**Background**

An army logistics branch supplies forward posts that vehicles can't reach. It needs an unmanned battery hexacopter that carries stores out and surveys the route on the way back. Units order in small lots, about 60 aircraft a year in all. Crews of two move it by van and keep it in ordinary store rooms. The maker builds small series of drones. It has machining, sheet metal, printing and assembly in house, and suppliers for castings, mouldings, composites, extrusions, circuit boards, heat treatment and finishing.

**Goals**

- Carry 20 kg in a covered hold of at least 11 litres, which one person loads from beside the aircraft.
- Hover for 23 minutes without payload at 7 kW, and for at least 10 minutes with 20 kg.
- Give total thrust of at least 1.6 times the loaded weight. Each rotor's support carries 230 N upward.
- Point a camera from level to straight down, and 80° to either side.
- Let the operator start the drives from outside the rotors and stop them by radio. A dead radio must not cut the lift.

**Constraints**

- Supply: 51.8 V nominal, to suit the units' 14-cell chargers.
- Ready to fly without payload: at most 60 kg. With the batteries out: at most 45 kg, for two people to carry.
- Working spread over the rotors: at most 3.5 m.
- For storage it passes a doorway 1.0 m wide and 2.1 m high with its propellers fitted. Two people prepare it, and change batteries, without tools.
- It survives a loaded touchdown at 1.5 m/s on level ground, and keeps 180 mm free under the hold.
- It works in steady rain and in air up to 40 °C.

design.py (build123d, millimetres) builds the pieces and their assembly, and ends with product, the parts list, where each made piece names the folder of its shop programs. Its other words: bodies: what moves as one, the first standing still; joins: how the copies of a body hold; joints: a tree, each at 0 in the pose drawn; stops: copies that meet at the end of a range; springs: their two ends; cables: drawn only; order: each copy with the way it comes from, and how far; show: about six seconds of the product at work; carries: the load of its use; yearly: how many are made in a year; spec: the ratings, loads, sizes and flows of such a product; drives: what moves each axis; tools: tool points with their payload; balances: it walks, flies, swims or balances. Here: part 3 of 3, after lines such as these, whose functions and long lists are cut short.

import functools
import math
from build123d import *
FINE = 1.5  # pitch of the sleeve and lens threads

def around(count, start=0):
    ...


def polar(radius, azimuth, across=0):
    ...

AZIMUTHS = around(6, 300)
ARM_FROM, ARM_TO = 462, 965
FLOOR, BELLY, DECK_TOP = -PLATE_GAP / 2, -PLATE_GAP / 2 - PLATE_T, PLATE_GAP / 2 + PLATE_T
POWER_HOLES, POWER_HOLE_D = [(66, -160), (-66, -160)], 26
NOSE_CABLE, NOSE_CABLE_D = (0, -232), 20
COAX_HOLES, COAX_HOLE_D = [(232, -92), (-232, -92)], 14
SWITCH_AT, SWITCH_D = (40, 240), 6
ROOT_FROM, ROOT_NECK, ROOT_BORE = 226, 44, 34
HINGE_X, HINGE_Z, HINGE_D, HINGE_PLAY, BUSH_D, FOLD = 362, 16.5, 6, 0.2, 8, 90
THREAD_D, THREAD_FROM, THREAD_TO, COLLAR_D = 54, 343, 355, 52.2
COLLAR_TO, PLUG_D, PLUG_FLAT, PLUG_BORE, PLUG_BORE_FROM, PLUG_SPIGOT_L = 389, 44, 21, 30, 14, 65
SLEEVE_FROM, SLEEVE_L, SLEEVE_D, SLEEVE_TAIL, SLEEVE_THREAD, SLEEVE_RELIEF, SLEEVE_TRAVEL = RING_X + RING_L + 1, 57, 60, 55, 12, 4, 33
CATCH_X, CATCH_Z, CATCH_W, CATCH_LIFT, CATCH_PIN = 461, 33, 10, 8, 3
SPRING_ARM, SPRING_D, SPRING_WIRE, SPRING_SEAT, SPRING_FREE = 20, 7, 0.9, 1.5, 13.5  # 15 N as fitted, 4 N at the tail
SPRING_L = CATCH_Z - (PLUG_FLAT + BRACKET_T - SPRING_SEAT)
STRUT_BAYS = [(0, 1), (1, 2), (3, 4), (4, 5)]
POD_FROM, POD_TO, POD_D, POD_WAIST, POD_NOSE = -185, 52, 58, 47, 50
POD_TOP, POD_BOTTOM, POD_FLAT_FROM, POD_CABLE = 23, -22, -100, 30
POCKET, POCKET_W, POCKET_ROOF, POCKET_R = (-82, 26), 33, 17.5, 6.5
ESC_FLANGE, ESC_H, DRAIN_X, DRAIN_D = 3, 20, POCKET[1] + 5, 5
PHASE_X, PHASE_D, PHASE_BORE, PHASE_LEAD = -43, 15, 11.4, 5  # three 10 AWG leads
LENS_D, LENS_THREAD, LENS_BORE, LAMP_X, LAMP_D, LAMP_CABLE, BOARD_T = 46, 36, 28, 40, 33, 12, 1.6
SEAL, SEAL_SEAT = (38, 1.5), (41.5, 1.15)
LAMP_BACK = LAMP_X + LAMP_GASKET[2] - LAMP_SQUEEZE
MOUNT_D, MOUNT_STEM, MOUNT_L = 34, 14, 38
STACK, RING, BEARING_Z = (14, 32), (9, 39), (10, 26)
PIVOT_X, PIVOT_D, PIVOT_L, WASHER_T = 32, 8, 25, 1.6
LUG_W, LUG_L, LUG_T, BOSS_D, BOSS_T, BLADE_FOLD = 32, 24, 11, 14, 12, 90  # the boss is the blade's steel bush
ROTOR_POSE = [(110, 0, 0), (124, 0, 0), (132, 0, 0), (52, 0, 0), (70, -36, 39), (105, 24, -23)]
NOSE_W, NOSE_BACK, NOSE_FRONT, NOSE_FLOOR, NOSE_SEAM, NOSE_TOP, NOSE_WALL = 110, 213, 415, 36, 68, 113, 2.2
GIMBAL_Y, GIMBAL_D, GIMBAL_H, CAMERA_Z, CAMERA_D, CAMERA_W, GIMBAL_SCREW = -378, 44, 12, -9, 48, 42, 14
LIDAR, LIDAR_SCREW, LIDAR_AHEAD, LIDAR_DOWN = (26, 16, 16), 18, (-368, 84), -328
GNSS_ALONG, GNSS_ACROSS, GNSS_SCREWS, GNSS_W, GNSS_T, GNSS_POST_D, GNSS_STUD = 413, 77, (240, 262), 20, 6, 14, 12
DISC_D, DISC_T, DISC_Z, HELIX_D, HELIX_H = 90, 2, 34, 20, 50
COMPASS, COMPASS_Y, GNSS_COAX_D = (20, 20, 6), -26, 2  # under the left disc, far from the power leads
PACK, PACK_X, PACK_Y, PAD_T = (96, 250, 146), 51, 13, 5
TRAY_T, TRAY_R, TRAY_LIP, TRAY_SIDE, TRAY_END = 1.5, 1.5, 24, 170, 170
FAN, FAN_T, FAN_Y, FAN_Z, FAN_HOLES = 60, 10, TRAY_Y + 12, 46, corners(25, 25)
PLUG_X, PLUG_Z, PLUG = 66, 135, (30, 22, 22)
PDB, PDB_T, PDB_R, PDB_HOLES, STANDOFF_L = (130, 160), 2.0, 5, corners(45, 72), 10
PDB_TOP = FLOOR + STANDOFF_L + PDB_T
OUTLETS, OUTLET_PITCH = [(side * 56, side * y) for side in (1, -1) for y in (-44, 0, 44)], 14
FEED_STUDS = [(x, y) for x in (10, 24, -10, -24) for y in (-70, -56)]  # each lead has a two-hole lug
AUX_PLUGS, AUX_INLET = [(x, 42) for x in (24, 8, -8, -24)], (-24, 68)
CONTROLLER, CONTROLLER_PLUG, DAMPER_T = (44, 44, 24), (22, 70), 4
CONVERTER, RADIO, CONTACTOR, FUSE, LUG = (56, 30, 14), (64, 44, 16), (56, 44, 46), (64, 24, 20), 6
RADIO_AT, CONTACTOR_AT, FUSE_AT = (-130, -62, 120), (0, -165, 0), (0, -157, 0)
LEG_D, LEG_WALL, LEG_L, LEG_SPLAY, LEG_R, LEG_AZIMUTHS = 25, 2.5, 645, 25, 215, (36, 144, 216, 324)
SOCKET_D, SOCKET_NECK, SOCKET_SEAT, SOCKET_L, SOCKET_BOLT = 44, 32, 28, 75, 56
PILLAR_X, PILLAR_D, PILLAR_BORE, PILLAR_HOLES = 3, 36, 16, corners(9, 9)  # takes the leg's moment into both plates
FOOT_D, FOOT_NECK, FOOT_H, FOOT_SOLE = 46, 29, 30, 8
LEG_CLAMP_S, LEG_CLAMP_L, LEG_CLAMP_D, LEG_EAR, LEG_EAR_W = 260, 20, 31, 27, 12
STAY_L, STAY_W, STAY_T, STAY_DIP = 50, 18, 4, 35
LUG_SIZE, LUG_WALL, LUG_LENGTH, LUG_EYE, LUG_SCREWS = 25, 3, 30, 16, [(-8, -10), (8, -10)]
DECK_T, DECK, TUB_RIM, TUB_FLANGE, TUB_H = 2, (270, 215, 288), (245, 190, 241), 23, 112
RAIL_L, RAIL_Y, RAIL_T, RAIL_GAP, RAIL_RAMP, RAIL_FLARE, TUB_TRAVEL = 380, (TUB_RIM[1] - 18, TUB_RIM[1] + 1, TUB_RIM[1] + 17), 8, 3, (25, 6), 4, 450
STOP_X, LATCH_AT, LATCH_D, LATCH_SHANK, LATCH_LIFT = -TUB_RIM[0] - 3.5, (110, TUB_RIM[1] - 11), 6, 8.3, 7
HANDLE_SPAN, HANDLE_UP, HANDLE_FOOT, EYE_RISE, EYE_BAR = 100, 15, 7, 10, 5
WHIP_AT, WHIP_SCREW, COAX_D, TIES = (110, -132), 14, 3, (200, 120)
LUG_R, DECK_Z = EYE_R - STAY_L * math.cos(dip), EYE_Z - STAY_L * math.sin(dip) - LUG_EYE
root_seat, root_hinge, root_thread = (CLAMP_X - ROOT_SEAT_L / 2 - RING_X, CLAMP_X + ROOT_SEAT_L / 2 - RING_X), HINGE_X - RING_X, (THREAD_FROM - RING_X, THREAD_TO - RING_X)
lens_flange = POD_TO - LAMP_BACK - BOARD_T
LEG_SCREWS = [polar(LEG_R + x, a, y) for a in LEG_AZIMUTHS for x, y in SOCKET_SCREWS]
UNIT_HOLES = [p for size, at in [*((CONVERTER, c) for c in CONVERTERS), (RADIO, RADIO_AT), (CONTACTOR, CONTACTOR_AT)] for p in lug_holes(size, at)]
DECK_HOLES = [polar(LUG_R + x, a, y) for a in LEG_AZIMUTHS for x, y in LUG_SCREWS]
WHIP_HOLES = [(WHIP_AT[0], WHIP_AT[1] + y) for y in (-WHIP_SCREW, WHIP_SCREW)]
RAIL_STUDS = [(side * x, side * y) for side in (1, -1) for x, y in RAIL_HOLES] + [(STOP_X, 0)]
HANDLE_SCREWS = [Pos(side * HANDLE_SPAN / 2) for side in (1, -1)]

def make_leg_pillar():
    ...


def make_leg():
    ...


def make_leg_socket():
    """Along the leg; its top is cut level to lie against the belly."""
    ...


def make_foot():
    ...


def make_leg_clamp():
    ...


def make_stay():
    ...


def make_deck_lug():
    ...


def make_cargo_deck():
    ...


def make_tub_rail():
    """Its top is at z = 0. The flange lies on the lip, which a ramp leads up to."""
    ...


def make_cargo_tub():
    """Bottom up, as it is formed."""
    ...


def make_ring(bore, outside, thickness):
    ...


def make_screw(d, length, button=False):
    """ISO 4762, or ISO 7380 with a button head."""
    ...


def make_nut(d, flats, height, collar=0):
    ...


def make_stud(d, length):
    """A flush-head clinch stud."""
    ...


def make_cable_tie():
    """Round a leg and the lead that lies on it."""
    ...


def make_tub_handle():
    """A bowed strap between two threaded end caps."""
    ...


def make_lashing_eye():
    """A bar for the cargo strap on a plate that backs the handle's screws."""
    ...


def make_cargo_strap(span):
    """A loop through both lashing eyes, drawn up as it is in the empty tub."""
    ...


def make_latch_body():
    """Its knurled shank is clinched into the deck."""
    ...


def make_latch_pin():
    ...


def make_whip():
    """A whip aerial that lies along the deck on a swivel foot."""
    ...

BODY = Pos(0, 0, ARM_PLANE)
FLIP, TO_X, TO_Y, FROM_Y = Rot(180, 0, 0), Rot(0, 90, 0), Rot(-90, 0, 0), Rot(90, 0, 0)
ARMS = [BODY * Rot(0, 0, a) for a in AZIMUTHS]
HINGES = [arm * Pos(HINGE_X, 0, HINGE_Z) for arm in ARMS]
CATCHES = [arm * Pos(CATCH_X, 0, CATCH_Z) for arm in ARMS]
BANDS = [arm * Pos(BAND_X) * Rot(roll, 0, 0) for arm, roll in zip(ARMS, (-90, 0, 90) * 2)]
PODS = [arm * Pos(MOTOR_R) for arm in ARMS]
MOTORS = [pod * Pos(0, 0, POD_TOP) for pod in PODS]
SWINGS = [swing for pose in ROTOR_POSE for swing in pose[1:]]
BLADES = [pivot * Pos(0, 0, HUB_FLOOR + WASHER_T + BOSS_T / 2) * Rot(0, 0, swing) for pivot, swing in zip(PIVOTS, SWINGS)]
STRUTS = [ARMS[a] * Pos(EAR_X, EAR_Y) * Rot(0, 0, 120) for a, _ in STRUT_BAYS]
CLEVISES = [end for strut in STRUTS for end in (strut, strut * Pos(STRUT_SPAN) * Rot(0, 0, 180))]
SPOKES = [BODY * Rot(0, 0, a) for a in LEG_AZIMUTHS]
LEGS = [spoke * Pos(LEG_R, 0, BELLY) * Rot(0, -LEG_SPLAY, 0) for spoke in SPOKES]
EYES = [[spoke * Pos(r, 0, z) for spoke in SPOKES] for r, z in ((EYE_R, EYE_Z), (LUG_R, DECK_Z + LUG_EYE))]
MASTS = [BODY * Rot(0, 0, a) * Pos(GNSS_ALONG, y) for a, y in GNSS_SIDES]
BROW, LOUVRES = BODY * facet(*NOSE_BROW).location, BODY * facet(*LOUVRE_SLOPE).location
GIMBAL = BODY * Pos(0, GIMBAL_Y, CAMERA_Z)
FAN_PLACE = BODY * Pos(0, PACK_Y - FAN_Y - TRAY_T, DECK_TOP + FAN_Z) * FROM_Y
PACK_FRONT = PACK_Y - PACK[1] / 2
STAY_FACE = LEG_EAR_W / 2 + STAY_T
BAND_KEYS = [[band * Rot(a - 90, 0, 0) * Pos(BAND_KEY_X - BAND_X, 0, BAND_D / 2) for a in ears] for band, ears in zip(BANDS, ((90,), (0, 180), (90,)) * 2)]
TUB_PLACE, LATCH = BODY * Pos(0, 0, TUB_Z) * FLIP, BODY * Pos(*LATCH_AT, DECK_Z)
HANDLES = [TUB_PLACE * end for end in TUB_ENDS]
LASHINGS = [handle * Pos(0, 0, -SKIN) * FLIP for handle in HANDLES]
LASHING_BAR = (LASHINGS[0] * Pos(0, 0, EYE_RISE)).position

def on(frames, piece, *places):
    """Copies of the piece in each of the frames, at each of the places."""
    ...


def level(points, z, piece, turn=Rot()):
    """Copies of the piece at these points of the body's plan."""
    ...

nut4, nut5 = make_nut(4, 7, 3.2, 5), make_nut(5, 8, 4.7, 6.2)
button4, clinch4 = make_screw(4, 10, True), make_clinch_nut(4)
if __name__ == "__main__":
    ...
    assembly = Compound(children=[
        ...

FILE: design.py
        *on([FAN_PLACE], make_stud(3, 18), *[Pos(x, y, -TRAY_T) for x, y in FAN_HOLES]),  # Fan stud
        *on([FAN_PLACE], make_nut(3, 5.5, 2.4, 4), *[Pos(x, y, FAN_T) for x, y in FAN_HOLES]),  # Fan nut
        *on(LEGS, make_leg_socket()),  # Leg socket
        *on(SPOKES, make_leg_pillar(), Pos(LEG_R + PILLAR_X, 0, FLOOR)),  # Leg pillar
        *level(LEG_SCREWS, DECK_TOP, make_screw(5, 75)),  # Socket screw
        *on(LEGS, make_leg(), Pos(0, 0, -SOCKET_SEAT) * TO_X),  # Leg
        *on(LEGS, make_screw(4, 40), Pos(0, SOCKET_NECK / 2, -SOCKET_BOLT) * TO_Y),  # Leg bolt
        *on(LEGS, nut4, Pos(0, -SOCKET_NECK / 2, -SOCKET_BOLT) * FROM_Y),  # Leg nut
        *on(LEGS, make_foot(), Pos(0, 0, -SOCKET_SEAT - LEG_L - FOOT_SOLE)),  # Foot
        *on(LEGS, make_leg_clamp(), Pos(0, 0, -LEG_CLAMP_S)),  # Leg clamp
        *on(EYES[0], make_stay(), Pos(0, STAY_FACE) * Rot(0, -STAY_DIP, 0) * FROM_Y),  # Stay
        *on(EYES[0], make_screw(5, 25), Pos(0, STAY_FACE) * TO_Y),  # Stay bolt
        *on(EYES[0], nut5, Pos(0, -LEG_EAR_W / 2) * FROM_Y),  # Stay nut
        *on(EYES[1], make_deck_lug(), Pos(0, 0, -LUG_EYE)),  # Deck lug
        *on(EYES[1], make_screw(5, 16), Pos(0, STAY_FACE) * TO_Y),  # Lug bolt
        *on(EYES[1], nut5, Pos(0, LEG_EAR_W / 2 - LUG_WALL) * FROM_Y),  # Lug nut
        BODY * Pos(0, 0, DECK_Z - DECK_T) * make_cargo_deck(),  # Cargo deck-1
        *level(DECK_HOLES, DECK_Z - DECK_T, make_stud(4, 12)),  # Deck stud
        *level(DECK_HOLES, DECK_Z + LUG_WALL, nut4),  # Deck nut
        *on([BODY * Pos(0, 0, DECK_Z - DECK_T)], make_tub_rail(), Rot(0, 0, 0), Rot(0, 0, 180)),  # Tub rail
        *level(RAIL_STUDS, DECK_Z, make_stud(4, 18), FLIP),  # Rail stud
        *level(RAIL_STUDS[:-1], DECK_Z - DECK_T - RAIL_T, make_ring(4.3, 9, 0.8), FLIP),  # Rail washer
        *level(RAIL_STUDS[:-1], DECK_Z - DECK_T - RAIL_T - 0.8, nut4, FLIP),  # Rail nut
        BODY * Pos(STOP_X, 0, DECK_Z - DECK_T) * FLIP * Rot(0, 0, 30) * nut4,  # Stop nut-1
        LATCH * make_latch_body(),  # Latch body-1
        LATCH * make_latch_pin(),  # Latch pin-1
        TUB_PLACE * make_cargo_tub(),  # Cargo tub-1
        *on(HANDLES, make_tub_handle()),  # Tub handle
        *on(LASHINGS, make_lashing_eye()),  # Lashing eye
        *on(LASHINGS, button4, *[screw * Pos(0, 0, 1.5) for screw in HANDLE_SCREWS]),  # Handle screw
        Pos(0, 0, LASHING_BAR.Z) * make_cargo_strap(2 * LASHING_BAR.X),  # Cargo strap-1
        BODY * Pos(*WHIP_AT, DECK_Z) * make_whip(),  # Whip antenna-1
        *level(WHIP_HOLES, DECK_Z - DECK_T, make_stud(3, 10)),  # Whip stud
        *level(WHIP_HOLES, DECK_Z + 2, make_nut(3, 5.5, 2.4, 4)),  # Whip nut
        *on(LEGS[3:], make_cable_tie(), *[Pos(0, 0, -s) for s in TIES]),  # Cable tie
    ])


# The product


def spot(frame, *point):
    return [round(v, 3) for v in (frame * Pos(*point)).position]


def aim(frame, *way):
    return [round(v, 6) for v in ((frame * Pos(*way)).position - frame.position).normalized()]


def one(piece, k):
    return f"{piece}-{k + 1}"


def lot(piece, count, k=0):
    """The names of the k-th lot of so many copies."""
    return [one(piece, count * k + i) for i in range(count)]


def put(copies, way=None, travel=40, **more):
    return {"put": [copies] if isinstance(copies, str) else copies, **({"from": list(way), "travel": travel} if way else {}), **more}


def made(name, material, finish, *threads, **more):
    return name, {"folder": name.lower().replace(" ", "_"), "material": material, "finish": finish, **({"threads": list(threads)} if threads else {}), **more}


def standard(size, *names, finish=None):
    return [(name, {"bought": size, **({"finish": finish} if finish else {})}) for name in names]


def unit(name, what, finish, material, grams, *threads, **more):
    return name, {"bought": what, "finish": finish, "material": material, "grams": grams, **({"threads": list(threads)} if threads else {}), **more}


def thread(male, d, pitch, start, end):
    return {"male": male, "d": d, "pitch": pitch, "from": list(start), "to": list(end)}


AL, HARD_AL, SHEET_AL, STAINLESS = "aluminium 6061-T6", "aluminium 7075-T6", "aluminium 5052-H32", "stainless steel 303"
BLACK, CARBON, BRIGHT, GREY, PALE = "#17181b anodised aluminium", "#30333a anodised aluminium", "aluminium", "#b4bac4 plastic", "#d5dbe6 paint"
MOTOR_KIT, GIMBAL_UNIT = "frameless outrunner motor 10018, 36N42P, 100 rpm/V, 52 V, 100 A peak", "two-axis camera gimbal with brushless servo motors and encoders, 12 V 5 W"

LATCH_UNIT = "self-clinching spring-loaded indexing plunger, pin 6, with rest position"
lens_thread = thread(True, LENS_THREAD, FINE, (0, 0, 0), (0, 0, lens_flange - 3))

pieces = dict([
    made("Lower plate", AL, BLACK), made("Upper plate", AL, BLACK), made("Root clamp", AL, BLACK), made("Frame post", AL, BRIGHT), made("Shell post", AL, BRIGHT), made("Leg pillar", AL, BRIGHT),
    made("Root", HARD_AL, BRIGHT, thread(True, THREAD_D, FINE, (root_thread[1], 0, 0), (root_thread[0], 0, 0))), made("Arm plug", HARD_AL, BLACK),
    made("Lock sleeve", AL, BLACK, thread(False, THREAD_D, FINE, (0, 0, 0), (SLEEVE_THREAD, 0, 0))), made("Hinge pin", "stainless steel 420", "stainless steel"),
    made("Catch bracket", AL, BLACK), made("Catch lever", HARD_AL, BLACK), made("Catch spring", "stainless steel 304", "stainless steel"),
    made("Arm tube", AL, CARBON), made("Tube insert", AL, BRIGHT), made("Single clamp", AL, BRIGHT), made("Double clamp", AL, BRIGHT), made("Strut", AL, CARBON), made("Strut end", AL, BRIGHT),
    made("Pod", AL, BLACK, thread(False, LENS_THREAD, FINE, (POD_TO - SEAL_SEAT[1], 0, 0), (LAMP_X + 4, 0, 0))),
    made("Lens", "acrylic", "clear", lens_thread), made("Green lens", "acrylic", "#2ee68c plastic", lens_thread, folder="lens"), made("Lamp board", "FR4", "white plastic"), made("Rod mount", AL, BRIGHT),
    made("Lamp gasket", "silicone", "grey rubber"),
    made("Motor base", AL, BLACK), made("Bell", AL, BLACK), made("Motor shaft", STAINLESS, "stainless steel"), made("Bearing spacer", STAINLESS, "stainless steel"),
    made("Prop hub", HARD_AL, BLACK), made("Hub plate", HARD_AL, CARBON),
    made("Shell", "ASA", "#4c505a plastic"), made("Cover", "ASA", GREY), made("Cover gasket", "foam", "black rubber"), made("Grille", "PA12", GREY), made("Scoop", "PA12", GREY), made("Rain baffle", "PA12", "#45474d plastic"),
    made("Nose top", "PA12", "white plastic"), made("Nose tray", "PA12", "#45474d plastic"), made("Pane", "acrylic", "#55565c plastic"),
    made("GNSS arm", AL, BLACK), made("GNSS post", AL, BRIGHT), made("Ground disc", AL, "white paint"),
    made("Power board", "FR4", "green plastic"), made("Battery tray", SHEET_AL, BRIGHT), made("Battery pad", "foam", "black rubber"), made("Divider", "foam", "black rubber"),
    made("Leg socket", AL, BLACK), made("Leg", HARD_AL, CARBON), made("Foot", "PA12", "#77736d plastic"), made("Leg clamp", AL, BRIGHT), made("Stay", AL, BRIGHT), made("Deck lug", AL, BRIGHT),
    made("Cargo deck", AL, PALE), made("Cargo tub", "ASA", "#4c505a plastic"), made("Tub rail", "acetal (POM)", "black plastic"),
    *standard("ISO4762 M3x5", "Unit screw", "Fuse screw"), *standard("ISO4762 M3x8", "Board screw", "Gimbal screw"), *standard("ISO4762 M3x10", "Controller screw"),
    *standard("STUD M3x18", "Fan stud"), *standard("ISO10511 M3", "Fan nut", "Whip nut"), *standard("ISO4762 M3x14", "Mount screw"), *standard("ISO4762 M4x12", "Motor screw"), *standard("ISO4762 M4x14", "Clamp screw"),
    *standard("ISO4762 M4x20", "Pinch screw"), *standard("ISO4762 M4x35", "Hub screw"), *standard("ISO4762 M4x40", "Leg bolt"),
    *standard("ISO4762 M5x16", "Lug bolt"), *standard("ISO4762 M5x25", "Stay bolt"), *standard("ISO4762 M5x75", "Root bolt", "Socket screw"),
    *standard("ISO7380 M3x8", "Bracket screw"), *standard("ISO7380 M4x6", "Tube screw", "Clamp key screw"), *standard("ISO7380 M4x8", "Tray screw"), *standard("ISO7380 M4x12", "Pod key screw", "GNSS screw", "Shelf screw"),
    *standard("ISO7380 M4x10", "Belly screw", "Plate screw", "Post screw", "Shell screw", "Handle screw"), *standard("TAPPING 2.9x9.5", "Nose screw", "Rangefinder screw"),
    *standard("ISO10511 M4", "Leg nut", "Deck nut", "Rail nut", "Stop nut"), *standard("ISO7040 M5", "Root nut", "Stay nut", "Lug nut"), *standard("ISO7040 M6", "Pivot nut"),
    *standard("ISO4035 M8", "GNSS nut"), *standard("ISO4035 M10x0.75", "Shaft nut"), *standard("CLINCH M4", "Tray nut", "Belly nut"),
    *standard("STUD M3x10", "Whip stud"), *standard("STUD M4x12", "Deck stud"), *standard("STUD M4x18", "Rail stud"), *standard("ISO7089 M4", "Rail washer"), *standard("ISO7380 M3x5", "Strut screw"),
    *standard("NYLON M8", "Blade washer"), *standard("ISO7089 M6", "Pivot washer"), *standard("DIN137 M8", "Wave washer"), *standard("ISO2338 5x12", "Locating dowel"), *standard("ISO2338 5x16", "Root dowel"),
    *standard("DIN6799 4", "Hinge clip"), *standard("ISO2338 3x18", "Catch pin"), *standard("BEARING 6001", "Bearing outer", "Bearing inner"), *standard("ORING 38x1.5", "Lens seal"),
    *standard("ISO4035 M6x0.75", "Switch nut"),
    unit("Arming switch", "sealed locking two-pole changeover toggle switch 125 V 3 A", "black plastic", "PA6", 6, thread(True, SWITCH_D, 0.75, (0, 0, 5), (0, 0, -3))),
    *[unit(f"Blade {hand}", f"36 inch folding propeller blade, {hand}, carbon laminate on a foam core with a solid root and steel bush, in matched pairs, 5000 rpm", "#566074 plastic", "carbon fibre", 120) for hand in ("CW", "CCW")],
    unit("Pivot bolt", "shoulder screw ISO 7379 8 x 25, M6, 12.9, zinc flake", "zinc steel", "steel", 17, thread(True, 6, 1, (0, 0, PIVOT_L), (0, 0, PIVOT_L + 11))),
    unit("Cover screw", "knurled thumb screw DIN 653 M4 x 12 with locking patch", "black", "stainless steel", 7, thread(True, 4, 0.7, (0, 0, 0), (0, 0, -12))),
    unit("Latch body", LATCH_UNIT, "stainless steel", "stainless steel", 8), unit("Latch pin", LATCH_UNIT, "black", "stainless steel", 12),
    unit("Tub handle", "strap handle with threaded end caps, 100 between centres, 250 N", "black plastic", "PA6", 22, *[thread(False, 4, 0.7, (x, 0, 0), (x, 0, HANDLE_FOOT + 2)) for x in (HANDLE_SPAN / 2, -HANDLE_SPAN / 2)]),
    unit("Lashing eye", "lashing eye plate for 25 webbing, 100 between centres", "stainless steel", "stainless steel", 38), unit("Cargo strap", "webbing strap 25 x 1500 with cam buckle", "black fabric", "fabric", 60),
    unit("Standoff", "hexagon standoff M3 x 10, male and female", "brass", "brass", 2, thread(True, 3, 0.5, (0, 0, 0), (0, 0, -5)), thread(False, 3, 0.5, (0, 0, STANDOFF_L), (0, 0, 2))),
    unit("Hinge bush", "fibre-reinforced polymer sleeve bearing 6 x 8 x 14, 120 MPa static", "dark grey plastic", "PA6-GF30", 0.4), unit("Strut pin", "ball-lock pin 6 x 25", "stainless steel", "stainless steel", 11),
    unit("Small grommet", "rubber grommet for a 14 hole in 3 sheet", "black rubber", "rubber", 1), unit("Large grommet", "rubber grommet for a 26 hole in 3 sheet", "black rubber", "rubber", 3),
    unit("Phase bush", "rubber cable bush for a 15 hole", "black rubber", "rubber", 0.6), unit("Cable tie", "cable tie 3.6 x 140", "black plastic", "PA6", 0.6),
    unit("Stator", MOTOR_KIT, "copper", "steel", 520), unit("Magnet ring", MOTOR_KIT, BLACK, "steel", 300),
    unit("Speed controller", "potted sensorless speed controller 14S 120 A, opto-isolated PWM input, with 12 V lamp output and finned plate", BLACK, "aluminium", 150),
    unit("Battery", "lithium-ion battery pack 14S 51.8 V 33 Ah, 5 C and 10 C peak, 15 milliohm, with protection, thermistor, current gauge, CAN and lifting loop", "#2c3138 plastic", "plastic", 8500),
    unit("Battery plug", "keyed anti-spark battery plug 150 A, 300 A peak, with four data pins", "#e0b020 plastic", "PA6", 35), unit("Strap", "webbing strap 25 with cam buckle", "black fabric", "fabric", 45),
    unit("Main fuse", "covered fuse block 80 V with a slow 300 A bolt-down fuse and a 10 A blade fuse", "black plastic", "PA6", 70), unit("Contactor", "sealed bistable DC contactor 120 V 350 A with precharge, close and trip inputs 36-72 V", "black plastic", "PA6", 280),
    unit("Flight controller", "autopilot 5 V 3 W with triple IMU, barometer, dual GNSS receiver, eight PWM outputs, two CAN ports and two supply inputs", "#c8ccd0 paint", "aluminium", 75),
    unit("Compass", "potted three-axis compass 5 V 0.1 W, self-adhesive, with lead and JST GH plug", "black plastic", "ABS", 6),
    unit("Damper", "self-adhesive gel damping pad 40 x 40 x 4", "grey rubber", "silicone", 7),
    unit("Converter 5 V", "potted DC-DC converter 20-100 V to 5 V 5 A", BLACK, "aluminium", 45), unit("Converter 12 V", "potted DC-DC converter 20-100 V to 12 V 5 A", BLACK, "aluminium", 45),
    unit("Radio", "command and video radio 12 V 10 W with two pulse relays, for start and stop", "#8a8f96 paint", "aluminium", 95), unit("Fan", "fan 60 x 60 x 10, 12 V 2 W, IP55", "black plastic", "PBT", 28),
    unit("Rangefinder", "laser rangefinder 5 V 0.5 W", "black plastic", "ABS", 10),
    unit("Gimbal base", GIMBAL_UNIT, "#45474d paint", "aluminium", 45, *[thread(False, 3, 0.5, (x, 0, 0), (x, 0, -7)) for x in (GIMBAL_SCREW, -GIMBAL_SCREW)]),
    unit("Gimbal yoke", GIMBAL_UNIT, "#b9b9bb paint", "aluminium", 60), unit("Camera", GIMBAL_UNIT, "#5c5c62 paint", "aluminium", 95),
    unit("GNSS antenna", "helical GNSS antenna with hollow M8 stud and RG178 lead to an MMCX plug, 3.5 across", "#26282c plastic", "PC", 22, thread(True, 8, 1.25, (0, 0, 0), (0, 0, -10))),
    unit("Rod antenna", "2.4 GHz rod antenna with hollow M8 stud and RG178 lead to an MMCX plug, 3.5 across", "#26282c plastic", "PC", 20, thread(True, 8, 1.25, (0, 0, 0), (0, 0, -9))),
    unit("Whip antenna", "UHF whip antenna on a swivel foot, with coaxial lead to an MMCX plug", "#5a5e68 plastic", "PC", 55),
])

bodies = {"frame": ["Lower plate-1"], "camera yoke": ["Gimbal yoke-1"], "camera": ["Camera-1"], "tub latch": ["Latch pin-1"],
          "tub": ["Cargo tub-1", *lot("Tub handle", 2), *lot("Lashing eye", 2), *lot("Handle screw", 4), "Cargo strap-1"]}
joins = [
    ["Grille-1", "Cover-1", "glue"], ["Scoop-1", "Cover-1", "glue"], ["Scoop-2", "Cover-1", "glue"], ["Pane-1", "Nose top-1", "glue"], ["Cover gasket-1", "Shell-1", "glue"],
    ["Damper-1", "Power board-1", "glue"], ["Flight controller-1", "Damper-1", "glue"], ["Battery pad-1", "Battery tray-1", "glue"],
    ["Rain baffle-1", "Cover-1", "glue"], ["Compass-1", "Ground disc-2", "glue"], ["Latch body-1", "Cargo deck-1", "press"], *[["Cargo strap-1", eye, "tie"] for eye in lot("Lashing eye", 2)],
    *[[dowel, one("Leg pillar", k), "press"] for k in range(4) for dowel in lot("Locating dowel", 2, 3 + k)],
    *[[one("Battery plug", k), one("Battery", k), "press"] for k in range(2)],  # plugs, held by their sprung contacts and pulled by hand
    *[[tie, "Leg-4", "tie"] for tie in lot("Cable tie", 2)],
    *[[copy, sheet, "press"] for piece, count, sheet in (("Deck stud", 8, "Cargo deck-1"), ("Rail stud", len(RAIL_STUDS), "Cargo deck-1"), ("Whip stud", 2, "Cargo deck-1"),
                                                         ("Tray nut", 4, "Upper plate-1"), ("Belly nut", 4, "Lower plate-1"), ("Fan stud", 4, "Battery tray-1")) for copy in lot(piece, count)],
    *[[strap, pack, "tie"] for strap in lot("Strap", 2) for pack in lot("Battery", 2)], *[[strip, "Battery-1", "glue"] for strip in lot("Divider", 2)],
    *[[one("Foot", k), one("Leg", k), "glue"] for k in range(4)], *[[one("Leg clamp", k), one("Leg", k), "clamp"] for k in range(4)],
]
joints = [
    {"name": "camera pan", "type": "hinge", "on": "frame", "moves": "camera yoke", "at": spot(GIMBAL), "axis": [0, 0, 1], "range": [-90, 90]},
    {"name": "camera pitch", "type": "hinge", "on": "camera yoke", "moves": "camera", "at": spot(GIMBAL), "axis": [1, 0, 0], "range": [-25, 90]},
    {"name": "tub latch", "type": "slide", "on": "frame", "moves": "tub latch", "at": spot(LATCH), "axis": [0, 0, 1], "range": [0, LATCH_LIFT], "holds_by": ["Latch body-1", "Latch pin-1"]},
    {"name": "tub", "type": "slide", "on": "frame", "moves": "tub", "at": spot(TUB_PLACE), "axis": [1, 0, 0], "range": [0, TUB_TRAVEL], "comes_out": True,
     "after": {"tub latch": LATCH_LIFT}, "holds_by": ["Latch pin-1", "Cargo tub-1"]},
]
drives = [
    {"joint": "camera pan", "by": ["Gimbal base-1", "Gimbal yoke-1"], "rated": 0.05, "peak": 0.1, "speed": 60},
    {"joint": "camera pitch", "by": ["Gimbal yoke-1", "Camera-1"], "rated": 0.05, "peak": 0.1, "speed": 60},
]
stops = [{"joint": "tub", "at": 0, "between": ["Cargo tub-1", "Stop nut-1"]}]
springs, root_steps, arm_steps, prop_steps = [], [], [], []
Z, NZ = (0, 0, 1), (0, 0, -1)
BAND_NAMES = ["Single clamp-1", "Double clamp-1", "Single clamp-2", "Single clamp-3", "Double clamp-2", "Single clamp-4"]
CONTROLLER_SCREWS = [lot("Controller screw", 2)] + [lot("Controller screw", 22)[4 * k + 2 : 4 * k + 6] for k in range(5)]
CLAMP_KEYS = [[one("Clamp key screw", sum(map(len, BAND_KEYS[:k])) + j) for j in range(len(keys))] for k, keys in enumerate(BAND_KEYS)]
UNSCREWED, PIN_PULL, STRUT_PULL = 360 * SLEEVE_THREAD / FINE, 32, 35


def strut_off(n):
    return {f"strut pin {n}a": PIN_PULL, f"strut pin {n}b": PIN_PULL, f"strut {n}": STRUT_PULL}


for k, arm in enumerate(ARMS):
    n, own = k + 1, functools.partial(one, k=k)
    out, side, back = aim(arm, 1, 0, 0), aim(arm, 0, 1, 0), aim(arm, 0, -1, 0)
    lens_name, blades = one("Lens", k) if k < 5 else "Green lens-1", lot("Blade CCW" if k % 2 else "Blade CW", 2, k // 2)
    outers, inners, spacers, washers = lot("Bearing outer", 2, k), lot("Bearing inner", 2, k), lot("Bearing spacer", 2, k), lot("Blade washer", 4, k)
    halves = lot("Root clamp", 2, k)
    aerial = [] if k else ["Rod mount-1", *lot("Mount screw", 2), "Rod antenna-1"]
    bodies[f"arm {n}"] = [
        *map(own, ("Arm tube", "Arm plug", "Catch bracket", "Catch pin", "Catch spring", "Tube insert", "Pod", "Speed controller", "Phase bush", "Lamp gasket", "Lamp board", "Lens seal", "Motor base", "Stator")),
        *(c for piece in ("Bracket screw", "Tube screw", "Clamp screw", "Pinch screw", "Pod key screw") for c in lot(piece, 2, k)), *CLAMP_KEYS[k], *lot("Motor screw", 4, k), *CONTROLLER_SCREWS[k], *outers, BAND_NAMES[k], lens_name, *aerial]
    bodies[f"sleeve {n}"], bodies[f"catch {n}"] = [own("Lock sleeve")], [own("Catch lever")]
    bodies[f"rotor {n}"] = [*map(own, ("Bell", "Magnet ring", "Motor shaft", "Shaft nut", "Prop hub", "Hub plate")), *inners, *spacers, *washers, *lot("Hub screw", 4, k), *(c for piece in ("Pivot bolt", "Wave washer", "Pivot washer", "Pivot nut") for c in lot(piece, 2, k))]
    joins += [
        [own("Arm tube"), own("Arm plug"), "glue"], [own("Tube insert"), own("Arm tube"), "glue"], [BAND_NAMES[k], own("Arm tube"), "clamp"], [own("Pod"), own("Arm tube"), "clamp"],
        [own("Hinge bush"), own("Root"), "press"], [own("Catch pin"), own("Catch bracket"), "press"], [own("Stator"), own("Motor base"), "glue"], [own("Magnet ring"), own("Bell"), "glue"],
        [own("Motor shaft"), own("Bell"), "press"], *([ring, own("Motor base"), "glue"] for ring in outers), [own("Hinge clip"), own("Hinge pin"), "snap"],
        [own("Root dowel"), own("Root"), "press"], *([own(dowel), halves[0], "press"] for dowel in ("Root dowel", "Locating dowel")),
        [own("Phase bush"), own("Pod"), "press"], [own("Shaft nut"), own("Motor shaft"), "glue"],
        *([screw, own("Bell"), "glue"] for screw in lot("Hub screw", 4, k)), *([screw, own("Motor base"), "glue"] for screw in lot("Motor screw", 4, k)),
    ]
    joints += [
        {"name": f"fold {n}", "type": "hinge", "on": "frame", "moves": f"arm {n}", "at": spot(HINGES[k]), "axis": back, "range": [0, FOLD],
         "after": {f"catch {n}": CATCH_LIFT, f"sleeve {n}.turn": UNSCREWED, f"sleeve {n}.slide": SLEEVE_TRAVEL,
                   f"rotor {n}": (AZIMUTHS[k] - ROTOR_POSE[k][0]) % 180, f"blade {n}a": -SWINGS[2 * k], f"blade {n}b": -SWINGS[2 * k + 1],
                   **{name: value for j, bay in enumerate(STRUT_BAYS) if k in bay for name, value in strut_off(j + 1).items()}},
         "holds_by": [own("Lock sleeve"), own("Root")]},  # the arm folds upward, so the aircraft stays on its feet; a pin of the struts, which are off by then, locks it upright
        {"name": f"catch {n}", "type": "hinge", "on": f"arm {n}", "moves": f"catch {n}", "at": spot(CATCHES[k]), "axis": side, "range": [0, CATCH_LIFT]},
        # A union nut: it turns and slides on the plug and folds with the arm. With the arm level, the first 12 of its travel are eight turns on the root's M54 x 1.5 thread
        {"name": f"sleeve {n}", "type": "turn-slide", "on": f"arm {n}", "moves": f"sleeve {n}", "at": spot(arm, HINGE_X), "axis": out, "range": {"slide": [0, SLEEVE_TRAVEL], "turn": [0, UNSCREWED]},
         "after": {f"catch {n}": CATCH_LIFT}, "holds_by": [own("Catch lever"), own("Lock sleeve")]},
        {"name": f"rotor {n}", "type": "hinge", "on": f"arm {n}", "moves": f"rotor {n}", "at": spot(MOTORS[k]), "axis": [0, 0, 1]},
    ]
    stops += [*({"joint": f"fold {n}", "at": angle, "between": [own("Arm plug"), own("Root")]} for angle in (0, FOLD)), {"joint": f"catch {n}", "at": 0, "between": [own("Catch lever"), own("Arm plug")]},
              {"joint": f"catch {n}", "at": CATCH_LIFT, "between": [own("Catch lever"), own("Arm tube")]},
              *({"joint": f"sleeve {n}.slide", "at": place, "between": [own("Lock sleeve"), own(piece)]} for place, piece in ((0, "Arm plug"), (SLEEVE_TRAVEL, "Catch bracket")))]
    springs.append({"copy": own("Catch spring"), "from": [f"arm {n}", spot(CATCHES[k], SPRING_ARM, 0, -SPRING_L)], "to": [f"catch {n}", spot(CATCHES[k], SPRING_ARM)]})
    drives.append({"joint": f"rotor {n}", "by": [own("Stator"), own("Magnet ring")], "rated": 5, "peak": 9, "speed": 4400 * 6})
    for j, letter in enumerate("ab"):
        swing = SWINGS[2 * k + j]
        bodies[f"blade {n}{letter}"] = [blades[j]]
        joints.append({"name": f"blade {n}{letter}", "type": "hinge", "on": f"rotor {n}", "moves": f"blade {n}{letter}", "at": spot(BLADES[2 * k + j]), "axis": [0, 0, 1],
                       "range": [-BLADE_FOLD - swing, BLADE_FOLD - swing], "holds_by": [washers[2 * j + 1], blades[j]]})
    arm_steps += [
        {"group": f"bell {n}", "steps": [put(own("Bell")), put(own("Motor shaft"), Z, 60), put(own("Magnet ring"), NZ), put(spacers[1], NZ, 50)]},
        {"group": f"motor {n}", "steps": [put(own("Motor base")), put([outers[0], inners[0]], NZ), put(spacers[0], Z), put([outers[1], inners[1]], Z), put(own("Stator"), Z), put(f"@bell {n}", Z, 60), put(own("Shaft nut"), NZ)]},
        {"group": f"pod {n}", "steps": [
            put(own("Pod")), put(own("Phase bush"), Z), put(f"@motor {n}", Z), put(lot("Motor screw", 4, k), NZ, 70), put(own("Speed controller"), NZ), put(CONTROLLER_SCREWS[k], NZ),
            *([put(aerial[0], NZ), put(aerial[1:3], NZ, 50), put(aerial[3], NZ)] if aerial else []), put(own("Lamp gasket"), out), put(own("Lamp board"), out), put(own("Lens seal"), out), put(lens_name, out)]},
        {"group": f"tube {n}", "steps": [
            put(own("Arm tube")), put(own("Tube insert"), out, 140), put(BAND_NAMES[k], out, 140), *(put(screw, aim(key, 0, 0, 1)) for screw, key in zip(CLAMP_KEYS[k], BAND_KEYS[k])),
            put(lot("Clamp screw", 2, k), aim(BANDS[k], 0, -1, 0)), put(f"@pod {n}", out, 90), put(one("Pod key screw", 2 * k), side), put(one("Pod key screw", 2 * k + 1), back), put(lot("Pinch screw", 2, k), back)]},
        put(own("Arm plug"), out), put(own("Hinge pin"), back), put(own("Hinge clip"), Z, 20), put(own("Lock sleeve"), out, 200),
        put(f"@tube {n}", out, 80), put(one("Tube screw", 2 * k), side), put(one("Tube screw", 2 * k + 1), back),
        put(own("Catch bracket"), Z), put(lot("Bracket screw", 2, k), Z), put(own("Catch spring"), Z), put(own("Catch lever"), Z), put(own("Catch pin"), side),
    ]
    root_steps += [
        {"group": f"tongue {n}", "steps": [put(own("Root")), put(own("Hinge bush"), side)]},
        {"group": f"root {n}", "steps": [put(halves[0]), put([own("Root dowel"), own("Locating dowel")], NZ), put(f"@tongue {n}", Z, 60)]}, put(f"@root {n}", Z), put(halves[1], Z),
    ]
    prop_steps += [
        {"group": f"propeller {n}", "steps": [put(own("Prop hub")), put(lot("Pivot bolt", 2, k), NZ), put(washers[::2], Z), put(blades, Z), put(washers[1::2], Z), put(lot("Wave washer", 2, k), Z),
                                              put(own("Hub plate"), Z), put(lot("Pivot washer", 2, k), Z), put(lot("Pivot nut", 2, k), Z)]},
        put(f"@propeller {n}", Z), put(lot("Hub screw", 4, k), Z),
    ]

strut_steps, leg_steps = [], []
for k, bay in enumerate(STRUT_BAYS):
    n, ends, pins, away = k + 1, lot("Strut end", 2, k), lot("Strut pin", 2, k), aim(STRUTS[k], 0, -1, 0)
    bodies[f"strut {n}"] = [one("Strut", k), *ends, *lot("Strut screw", 2, k)]
    joins += [[end, one("Strut", k), "glue"] for end in ends]
    for j, letter in enumerate("ab"):
        bodies[f"strut pin {n}{letter}"] = [pins[j]]
        joints.append({"name": f"strut pin {n}{letter}", "type": "slide", "on": f"arm {bay[j] + 1}", "moves": f"strut pin {n}{letter}", "at": spot(CLEVISES[2 * k + j]), "axis": [0, 0, 1], "range": [0, PIN_PULL], "comes_out": True})
    joints.append({"name": f"strut {n}", "type": "slide", "on": f"arm {bay[0] + 1}", "moves": f"strut {n}", "at": spot(STRUTS[k]), "axis": away, "range": [0, STRUT_PULL], "comes_out": True,
                   "after": {f"strut pin {n}{letter}": PIN_PULL for letter in "ab"}})
    strut_steps += [{"group": f"strut {n}", "steps": [put(one("Strut", k)), put(ends[0], aim(STRUTS[k], -1, 0, 0)), put(ends[1], aim(STRUTS[k], 1, 0, 0)), put(lot("Strut screw", 2, k), NZ)]},
                    put(f"@strut {n}", away, STRUT_PULL), put(pins, Z)]

for k, leg in enumerate(LEGS):
    own, down, side, back = functools.partial(one, k=k), aim(leg, 0, 0, -1), aim(leg, 0, 1, 0), aim(leg, 0, -1, 0)
    leg_steps.append(([put(own("Leg"), down, 60), put(own("Leg bolt"), side, 50), put(own("Leg nut"), back), put(own("Leg clamp"), down, 440), put(own("Foot"), down)],
                      [put(own("Stay"), side), put([own("Stay bolt"), own("Lug bolt")], side), put([own("Stay nut"), own("Lug nut")], back)]))

order = [
    put("Lower plate-1"), put(lot("Belly nut", 4), Z), put(lot("Small grommet", 2), Z), put("Arming switch-1", Z), put("Switch nut-1", NZ),
    put(lot("Standoff", 4), Z), put("Power board-1", Z), put(lot("Board screw", 4), Z), put("Damper-1", Z), put("Flight controller-1", Z),
    put([*lot("Converter 5 V", 2), *lot("Converter 12 V", 2), "Radio-1", "Contactor-1"], Z), put(lot("Unit screw", len(UNIT_HOLES)), Z), put(lot("Frame post", 6), Z), put(lot("Belly screw", 6), NZ),
    *root_steps, *(step for k in range(4) for step in ({"group": f"pillar {k + 1}", "steps": [put(one("Leg pillar", k)), put(lot("Locating dowel", 2, 3 + k), NZ)]}, put(f"@pillar {k + 1}", Z))),
    {"group": "upper plate", "steps": [put("Upper plate-1"), put(lot("Tray nut", 4), NZ), put(lot("Shell post", 12), Z), put(lot("Post screw", 12), NZ), put(lot("Large grommet", 3), Z)]},
    put("@upper plate", Z), put(lot("Plate screw", 6), Z),
    put(lot("Root bolt", 24), Z, 90), put(lot("Root nut", 24), NZ), put(lot("Leg socket", 4), NZ), put(lot("Socket screw", 16), Z, 90),
    put(lot("GNSS arm", 2), NZ), put(lot("GNSS screw", 4), NZ), *(step for first, _ in leg_steps for step in first),
    {"group": "deck", "steps": [put("Cargo deck-1"), put([*lot("Deck stud", 8), *lot("Whip stud", 2)], NZ), put(lot("Rail stud", len(RAIL_STUDS)), Z), put(["Latch body-1", "Latch pin-1"], Z),
                                put(lot("Tub rail", 2), NZ), put(lot("Rail washer", 8), NZ), put([*lot("Rail nut", 8), "Stop nut-1"], NZ), put(lot("Deck lug", 4), Z), put(lot("Deck nut", 8), Z),
                                put("Whip antenna-1", Z), put(lot("Whip nut", 2), Z)]},
    put("@deck", NZ, 100), *(step for _, second in leg_steps for step in second), put(lot("Cable tie", 2), in_place="tied"),
    {"group": "tub", "steps": [put("Cargo tub-1"), *(step for k in range(2) for step in (put(one("Tub handle", k), aim(HANDLES[k], 0, 0, 1)), put(one("Lashing eye", k), aim(LASHINGS[k], 0, 0, 1)),
                                                                                         put(lot("Handle screw", 2, k), aim(LASHINGS[k], 0, 0, 1)))), put("Cargo strap-1", in_place="threaded")]},
    put("@tub", (1, 0, 0), TUB_TRAVEL, aside={"Latch pin-1": [0, 0, LATCH_LIFT]}), *arm_steps, *strut_steps, put("Main fuse-1", Z), put(lot("Fuse screw", 2), Z),
    put("Shell-1", Z, 160), put(lot("Shell screw", 4), Z), put("Cover gasket-1", Z),
    {"group": "nose", "steps": [put("Nose tray-1"), put(["Gimbal base-1", "Gimbal yoke-1", "Camera-1"], NZ), put(lot("Gimbal screw", 2), Z), put(lot("Rangefinder", 2), Z, 60),
                                put(lot("Rangefinder screw", 2), (0, -1, 0)), put(lot("Rangefinder screw", 2, 1), Z)]},
    put("@nose", (0, -1, 0), path=[[0, 0, 45], [0, -120, 0]]), put(lot("Shelf screw", 4), Z),
    {"group": "nose top", "steps": [put("Nose top-1"), put("Pane-1", aim(BROW, 0, 0, 1))]}, put("@nose top", Z, 80), put(lot("Nose screw", 4), NZ),
    put(lot("GNSS post", 2), Z), put(lot("GNSS nut", 2), NZ), put(lot("Ground disc", 2), Z), put(lot("GNSS antenna", 2), Z), put("Compass-1", NZ, 20),
    {"group": "tray", "steps": [put("Battery tray-1"), put(lot("Fan stud", 4), (0, 1, 0)), put("Fan-1", (0, -1, 0)), put(lot("Fan nut", 4), (0, -1, 0))]},
    put("@tray", Z, 90), put(lot("Tray screw", 4), Z), put("Battery pad-1", Z, 90), *prop_steps,
    {"group": "pack", "steps": [put("Battery-1"), put(lot("Divider", 2), (-1, 0, 0))]}, put("@pack", Z, 160), put("Battery-2", Z, 160),
    put(lot("Strap", 2), in_place="threaded"), put(lot("Battery plug", 2), (0, -1, 0), 20),  # the straps lie under the tray from its fitting on and are only buckled here
    {"group": "cover", "steps": [put("Cover-1"), put("Grille-1", aim(LOUVRES, 0, 0, 1)), put("Scoop-1", (1, 0, 0)), put("Scoop-2", (-1, 0, 0)), put("Rain baffle-1", NZ, 120)]},
    put("@cover", Z, 130), put(lot("Cover screw", 4), Z),
]

# Supply rails
#   51.8 V drive rail (58.8 V on full packs), 135 A in hover, 220 A with payload, 520 A for seconds: two packs, anti-spark plugs, 300 A fuse, contactor and power board, joined by two 6 AWG leads a pole.
#   From it to each speed controller, 36 A with payload and 87 A at full speed: an 80 A fuse of its own, ring lugs on 85 A terminals (M5 plus and M4 minus, which keys them) and an 8 AWG pair inside the arm.
#   Three 10 AWG phase leads, 52 A rated and 94 A peak, rise into the stator, and a 12 V pair feeds the lamp, so the six lamps show that the rail is live.
#   51.8 V standing rail, 10 A fuse: taken ahead of the contactor, so the avionics run while the drives are cut. It feeds the contactor's inputs and three of the board's four fused outlets.
#   5 V, 5 A, twice: one converter on the standing rail and one on the drive rail, each on its own input of the flight controller, which feeds rangefinders, compass and satellite antennas.
#   12 V, 5 A, twice: one converter feeds the radio alone, the other fan and gimbal. Each converter has its own 3 A fuse and latching plug.
# Signals: a twisted PWM pair from the flight controller's own latching output to each speed controller; a CAN lead from each pack's plug, with its current, cell voltages and temperature;
#   the board's voltage tap; a four-core lead to each rangefinder and to the compass; video and control between radio and gimbal; coaxial leads to the four antennas.
# Heat: the flight controller goes by the packs' temperatures. It warns the operator at 50 °C and lands by itself at 55 °C.
# Start and stop: the contactor is bistable and needs no current to stay closed, so a dead radio, converter or control lead leaves the drives live and the autopilot flies home.
#   It closes on a pulse of the radio's start relay, led through the arming switch: the operator sets the switch with the rail dead and starts it from outside the rotors.
#   It trips, and cuts all six drives, on a pulse of the radio's stop relay or when the arming switch is set to safe.
# The leads' own plugs and lugs, and the braided sleeve that bundles them through each knuckle, are left undrawn, and each lead ends at its socket or terminal
RED, DARK, WHITE = "red rubber", "black rubber", "white rubber"
X, NX, Y, NY = (1, 0, 0), (-1, 0, 0), (0, 1, 0), (0, -1, 0)
LOOP_X, LOOP_R, LOOP_RISE = 160, 36, 14  # a service loop in the body pays out 35 when the arm folds


def at(point, way, frame=BODY, body="frame"):
    return [body, spot(frame, *point), aim(frame, *way)]


def lead(d, finish, *through):
    return {"d": d, "finish": finish, "through": list(through)}


def pair(d, *through):
    """A red and a black core side by side."""
    sides = [Vector(0.3, 1, 0.2)]
    for _, _, way in through:
        sides.append((sides[-1] - Vector(way) * sides[-1].dot(Vector(way))).normalized())
    return [lead(d, colour, *([body, spot(Pos(side * shift), *point), way] for (body, point, way), side in zip(through, sides[1:]))) for colour, shift in ((RED, d / 2), (DARK, -d / 2))]


def along_arm(k, y, z):
    """The way of one lead round the service loop, through root, plug and tube, and into the pod."""
    arm, hand = ARMS[k], 1 if k < 3 else -1
    radius = LOOP_R - hand * y
    loop = [at((LOOP_X + radius * math.sin(t), hand * (LOOP_R - radius * math.cos(t)), z + LOOP_RISE * (1 - t / math.tau)), (math.cos(t), hand * math.sin(t), 0), arm) for t in map(math.radians, range(0, 361, 90))]
    return [*loop, at((ROOT_FROM, y, z), X, arm), *(at((x, y, z), X, arm, f"arm {k + 1}") for x in (COLLAR_TO, ARM_TO))]


def into_nose(x, ahead=0):
    """The way over the contactor and up through upper plate and shell."""
    y = NOSE_CABLE[1]
    return [at((x, -135, 21), NY), at((x, y + 16, 21), NY), at((x, y + ahead, 37), Z), at((x, y + ahead, 70), Z), at((x, y - 16, 86 + ahead), NY), at((x, -300, 80 + ahead), (0, -1, -0.2))]


cables = []
for k, pod in enumerate(PODS):
    in_pod, hand, swerve, esc_top = functools.partial(at, frame=pod, body=f"arm {k + 1}"), 1 if k < 3 else -1, 1 - k % 3, POD_BOTTOM + ESC_H
    for side, colour in ((1, RED), (-1, DARK)):
        terminal = (OUTLETS[k][0], OUTLETS[k][1] + hand * side * OUTLET_PITCH / 2, PDB_TOP + 7)
        cables.append(lead(6, colour, at(terminal, (hand, 0, 0)), at((124, 37 * swerve + 4 * side, 0), (1, -swerve, 0.4), ARMS[k]), *along_arm(k, 3.2 * side, -3), in_pod((POCKET[0] + 21, 4 * side, -10), X)))
    cables.append(lead(3, WHITE, at((hand * CONTROLLER[0] / 2, -hand * 6 * swerve, 6), (hand, 0, 0)), at((92, 22 * swerve, 17), X, ARMS[k]), *along_arm(k, 0, 2.5), in_pod((POCKET[0] + 21, 0, -4), X)))
    cables += [lead(PHASE_LEAD, DARK, in_pod((PHASE_X + x, y, esc_top), Z), in_pod((PHASE_X + x, y, POD_TOP + STACK[0] - 3.5), Z)) for x, y in (polar(3, a) for a in around(3))]
    cables += pair(1.7, in_pod((12, 0, esc_top), (1, 0, 1)), in_pod((POCKET[1], 0, 2), X), in_pod((LAMP_BACK, 0, 0), X))

fuse_y, fuse_top, contactor_y = FUSE_AT[1], DECK_TOP + FUSE[2], CONTACTOR_AT[1]
unit_top, radio_top, plug_y, plug_foot = FLOOR + CONVERTER[2], FLOOR + RADIO[2], PACK_FRONT - PLUG[1] / 2, PLUG_Z - PLUG[2] / 2
for hand, (x, y) in zip((1, -1), POWER_HOLES):
    mast, (gx, gy) = MASTS[hand < 0], COAX_HOLES[hand < 0]
    cables += [
        lead(7, RED, at((hand * (PLUG_X - 6), plug_y, plug_foot), NZ), *([at((44, -144, 96), (-1, -0.7, -0.3)), at((8, fuse_y, 86), (-1, 0, -0.4))] if hand > 0 else []), at((hand * 5 - 20, fuse_y, fuse_top), NZ)),
        lead(7, DARK, at((hand * (PLUG_X + 6), plug_y, plug_foot), NZ), at((x + hand * 5, y, DECK_TOP + 6), NZ), at((x + hand * 5, y, 24), NZ), at((hand * 52, -122, -8), (-hand * 0.7, 1, 0)),
             at((*FEED_STUDS[5 - hand], PDB_TOP + 7), (-hand * 0.5, 1, -0.1))),
        lead(7, RED, at((FEED_STUDS[1 - hand][0], contactor_y + CONTACTOR[1] / 2, 2), Y), at((*FEED_STUDS[1 - hand], PDB_TOP + 7), (0, 1, -0.2))),
        lead(7, RED, *(at((px, fuse_y - 3 + 3.6 * hand, z), way) for px, z, way in ((6, fuse_top, Z), (34, fuse_top + 28, X), (62, fuse_top, NZ), (62, 18, NZ), (CONTACTOR[0] / 2, -15, NX)))),
        lead(2.5, WHITE, at((hand * PLUG_X, plug_y - 7, plug_foot), NZ), at((x - hand * 1, y + 7, DECK_TOP + 10), NZ), at((x - hand * 1, y + 7, 24), NZ), at((hand * 44, -100, 10), (-hand * 0.4, 1, 0)),
             at((hand * 16, -CONTROLLER[1] / 2, 6), Y)),
        lead(GNSS_COAX_D, DARK, at((0, 0, DISC_Z - 8), NZ, mast), at((0, 0, BELLY - GNSS_STUD), NZ, mast), at((-20, hand * 8, BELLY - 28), (-1, hand * 0.4, 0), mast), at((gx + hand * 6, gy - 25, BELLY - 24), (-hand * 0.2, 1, 0)),
             at((gx, gy, BELLY - 4), Z), at((gx, gy, FLOOR + 6), Z), at((hand * 200, -82, -4), (-hand, 0.3, 0)), at((hand * 90, -22, -6), (-hand, 0.3, 0)), at((hand * CONTROLLER[0] / 2, -14, 0), (-hand, 0, 0))),
        *pair(2, at((hand * AUX_PLUGS[0][0], AUX_PLUGS[0][1], PDB_TOP + 7), Z), at((hand * 60, 62, 6), (hand, 0.3, 0)), at((hand * 120, 79, unit_top), NZ)),
        *pair(2, at((hand * 140, 45, unit_top), Z), at((hand * 110, 28, -1), (-hand, -0.3, 0)), at((hand * CONTROLLER[0] / 2, 14, 0), (-hand, 0, 0))),
    ]
cables += [
    lead(2.5, RED, at((-FUSE[0] / 2, fuse_y + 5, fuse_top - 5), NX), at((-62, -155, 30), NZ), at((-60, -120, 6), (0.2, 1, 0)), at((-46, 36, 12), Y), at((*AUX_INLET, PDB_TOP + 10), NZ)),
    *pair(2, at((*AUX_PLUGS[2], PDB_TOP + 7), Z), at((2, 90, 8), Y), at((16, 165, unit_top), NZ)),
    *pair(2, at((-16, 165, unit_top), Z), at((-50, 130, -2), (-0.5, -1, 0)), at((-92, 0, -8), NY), at((-135, -42, radio_top), NZ)),
    *pair(2, at((*AUX_PLUGS[1], PDB_TOP + 7), Z), at((50, 30, 20), (1, -0.6, 0)), at((112, -20, 12), (1, -1, -0.2)), at((138, -48, unit_top), NZ)),
    lead(3, WHITE, at((16, CONTROLLER[1] / 2, 6), Y), at((17, 54, 8), Y), at((*CONTROLLER_PLUG, PDB_TOP + 7), NZ)),
    lead(2.5, WHITE, at((0, COMPASS_Y + COMPASS[1] / 2, DISC_Z - 3), Y, MASTS[1]), at((0, -GNSS_POST_D / 2 - 1.3, DISC_Z - 14), NZ, MASTS[1]), at((0, -GNSS_POST_D / 2 - 1.3, BELLY + 24), NZ, MASTS[1]),
         at((0, -GNSS_W / 2 - 2, BELLY), NZ, MASTS[1]), at((-22, -GNSS_W / 2 - 6, BELLY - 20), (-1, -0.3, -0.3), MASTS[1]), at((COAX_HOLES[1][0] - 10, COAX_HOLES[1][1] - 24, BELLY - 22), (0.3, 1, 0)), at((COAX_HOLES[1][0] - 2.5, COAX_HOLES[1][1], BELLY - 4), Z),
         at((COAX_HOLES[1][0] - 2.5, COAX_HOLES[1][1], FLOOR + 8), Z), at((-200, -80, 0), (1, 0.3, 0)), at((-90, -20, -2), (1, 0.3, 0)), at((-CONTROLLER[0] / 2, -18, 3), X)),
    lead(3, WHITE, at((-CONTROLLER[0] / 2, 0, 2), NX), at((-90, -30, 2), (-1, -1, 0)), at((-120, -62, radio_top), NZ)),
    lead(2.5, RED, at((-FUSE[0] / 2, fuse_y, fuse_top - 5), NX), at((-62, -160, 24), NZ), at((-85, -125, -8), (-1, 1, 0)), at((-112, -78, radio_top), NZ)),
    # Two cores each: supply and start pulse to the arming switch, close and trip from it to the contactor; then the stop relay's own trip lead, and the return
    lead(3.5, WHITE, at((-145, -52, radio_top), Z), at((-135, -10, 4), (0.3, 1, 0)), at((-60, 150, 4), (0.6, 1, 0)), at((10, 225, 4), (1, 0.5, 0)), at((*SWITCH_AT, BELLY + 18), NZ)),
    lead(3.5, WHITE, at((SWITCH_AT[0] + 4, SWITCH_AT[1], BELLY + 18), Z), at((66, 205, 4), (0.3, -1, 0)), at((92, 0, -4), NY), at((60, -110, -16), (-0.6, -1, 0)), at((24, contactor_y + CONTACTOR[1] / 2, -18), NY)),
    lead(2.5, WHITE, at((-108, -70, radio_top), Z), at((-70, -100, -4), (1, -0.6, 0)), at((-24, contactor_y + CONTACTOR[1] / 2, -8), NY)),
    lead(2.5, DARK, at((-20, contactor_y + CONTACTOR[1] / 2, -16), Y), at((*FEED_STUDS[6], PDB_TOP + 6), Y)),
    *pair(1.5, at((126, -78, unit_top), Z), at((100, -120, 6), (-1, -1, 0)), at((66, -167, 24), Z), at((66, -167, 42), Z), at((FAN / 2, PACK_Y - FAN_Y - 7, 72), NX)),
    lead(3, DARK, at((118, -72, unit_top), Z), at((60, -96, 14), (-1, -0.4, 0)), *into_nose(2.5, -5), at((30, -352, 66), NY), at((16, GIMBAL_Y, 58), NX), at((3.5, GIMBAL_Y, NOSE_FLOOR), NZ)),
    lead(4, WHITE, at((0, -CONTROLLER[1] / 2, 4), NY), *into_nose(0), at((0, LIDAR_DOWN, NOSE_FLOOR + NOSE_WALL + 10), NZ)),
    lead(4, WHITE, at((5, -CONTROLLER[1] / 2, 4), NY), *into_nose(5), at((38, -356, 80), NY), at((LIDAR[0] / 2, -378, 80), NX)),
    lead(4, DARK, at((-116, -72, radio_top), Z), at((-60, -96, 14), (1, -0.4, 0)), *into_nose(-5), at((-36, -352, 68), NY), at((-16, GIMBAL_Y, 58), X), at((0, GIMBAL_Y, NOSE_FLOOR), NZ)),

    lead(2, DARK, at((-140, -70, radio_top), Z), at((-80, -90, 20), X), at((20, -88, 22), (1, -0.3, 0)), *along_arm(0, 0, 5.5),
         *(at(p, w, PODS[0], "arm 1") for p, w in (((-60, 9, 8), X), ((10, 3, 5), X), ((DRAIN_X, 0, -8), NZ), ((DRAIN_X, 0, POD_BOTTOM - ESC_FLANGE - MOUNT_L + 9), NZ)))),
    lead(COAX_D, DARK, at((WHIP_AT[0] + 9, WHIP_AT[1], DECK_Z + 10), X), *(at((-(LEG_D + COAX_D) / 2, 0, -s), Z, LEGS[3]) for s in TIES),
         at((-(LEG_D + COAX_D) / 2 - 2, 6, 28 - TIES[1]), (0, 0.5, 1), LEGS[3]), at((COAX_HOLES[0][0] - 8, COAX_HOLES[0][1] - 2, BELLY - 38), (0.6, 0.4, 1)), at((COAX_HOLES[0][0] - 2, COAX_HOLES[0][1] + 2, BELLY - 12), Z),
         at((COAX_HOLES[0][0] - 2, COAX_HOLES[0][1] + 2, FLOOR + 6), Z), at((190, -90, -6), NX), at((0, -104, -2), NX), at((-122, -88, radio_top), NZ)),
]


def spin(turns):
    return {f"rotor {k + 1}": 360 * turns * (1 if k % 2 else -1) for k in range(6)}


straight = {f"blade {k // 2 + 1}{'ab'[k % 2]}": -swing for k, swing in enumerate(SWINGS) if swing}

product = {
    "name": "Braced heavy-lift hexacopter",
    "yearly": 60,
    "pieces": pieces,
    "bodies": bodies,
    "joins": joins,
    "joints": joints,
    "stops": stops,
    "springs": springs,
    "drives": drives,
    "tools": [{"on": "Cargo tub-1", "at": spot(BODY, 0, 0, DECK_Z - TUB_H / 2), "payload_kg": 20}],
    "balances": True,
    "cables": cables,
    "order": order,
    "show": [
        {"light": True, "seconds": 0.4},
        {"move": {**straight, **spin(0.5)}, "seconds": 1.2},
        {"move": {**spin(3), "camera pitch": 45, "camera pan": 60}, "seconds": 1.6, "steady": True},
        {"move": {**spin(6), "camera pitch": 80, "camera pan": -60}, "seconds": 1.8, "steady": True},
        {"move": {**spin(8), "camera pitch": 0, "camera pan": 0}, "seconds": 1.2, "steady": True},
    ],
    "carries": [{"on": ["Cargo tub-1"], "newtons": 200}],
    "spec": {"grams": 50000, "volts": 51.8, "watts": 7000, "run_hours": 0.39, "loads": [{"on": "Prop hub-1", "newtons": 230, "way": [0, 0, 1]}]},
}
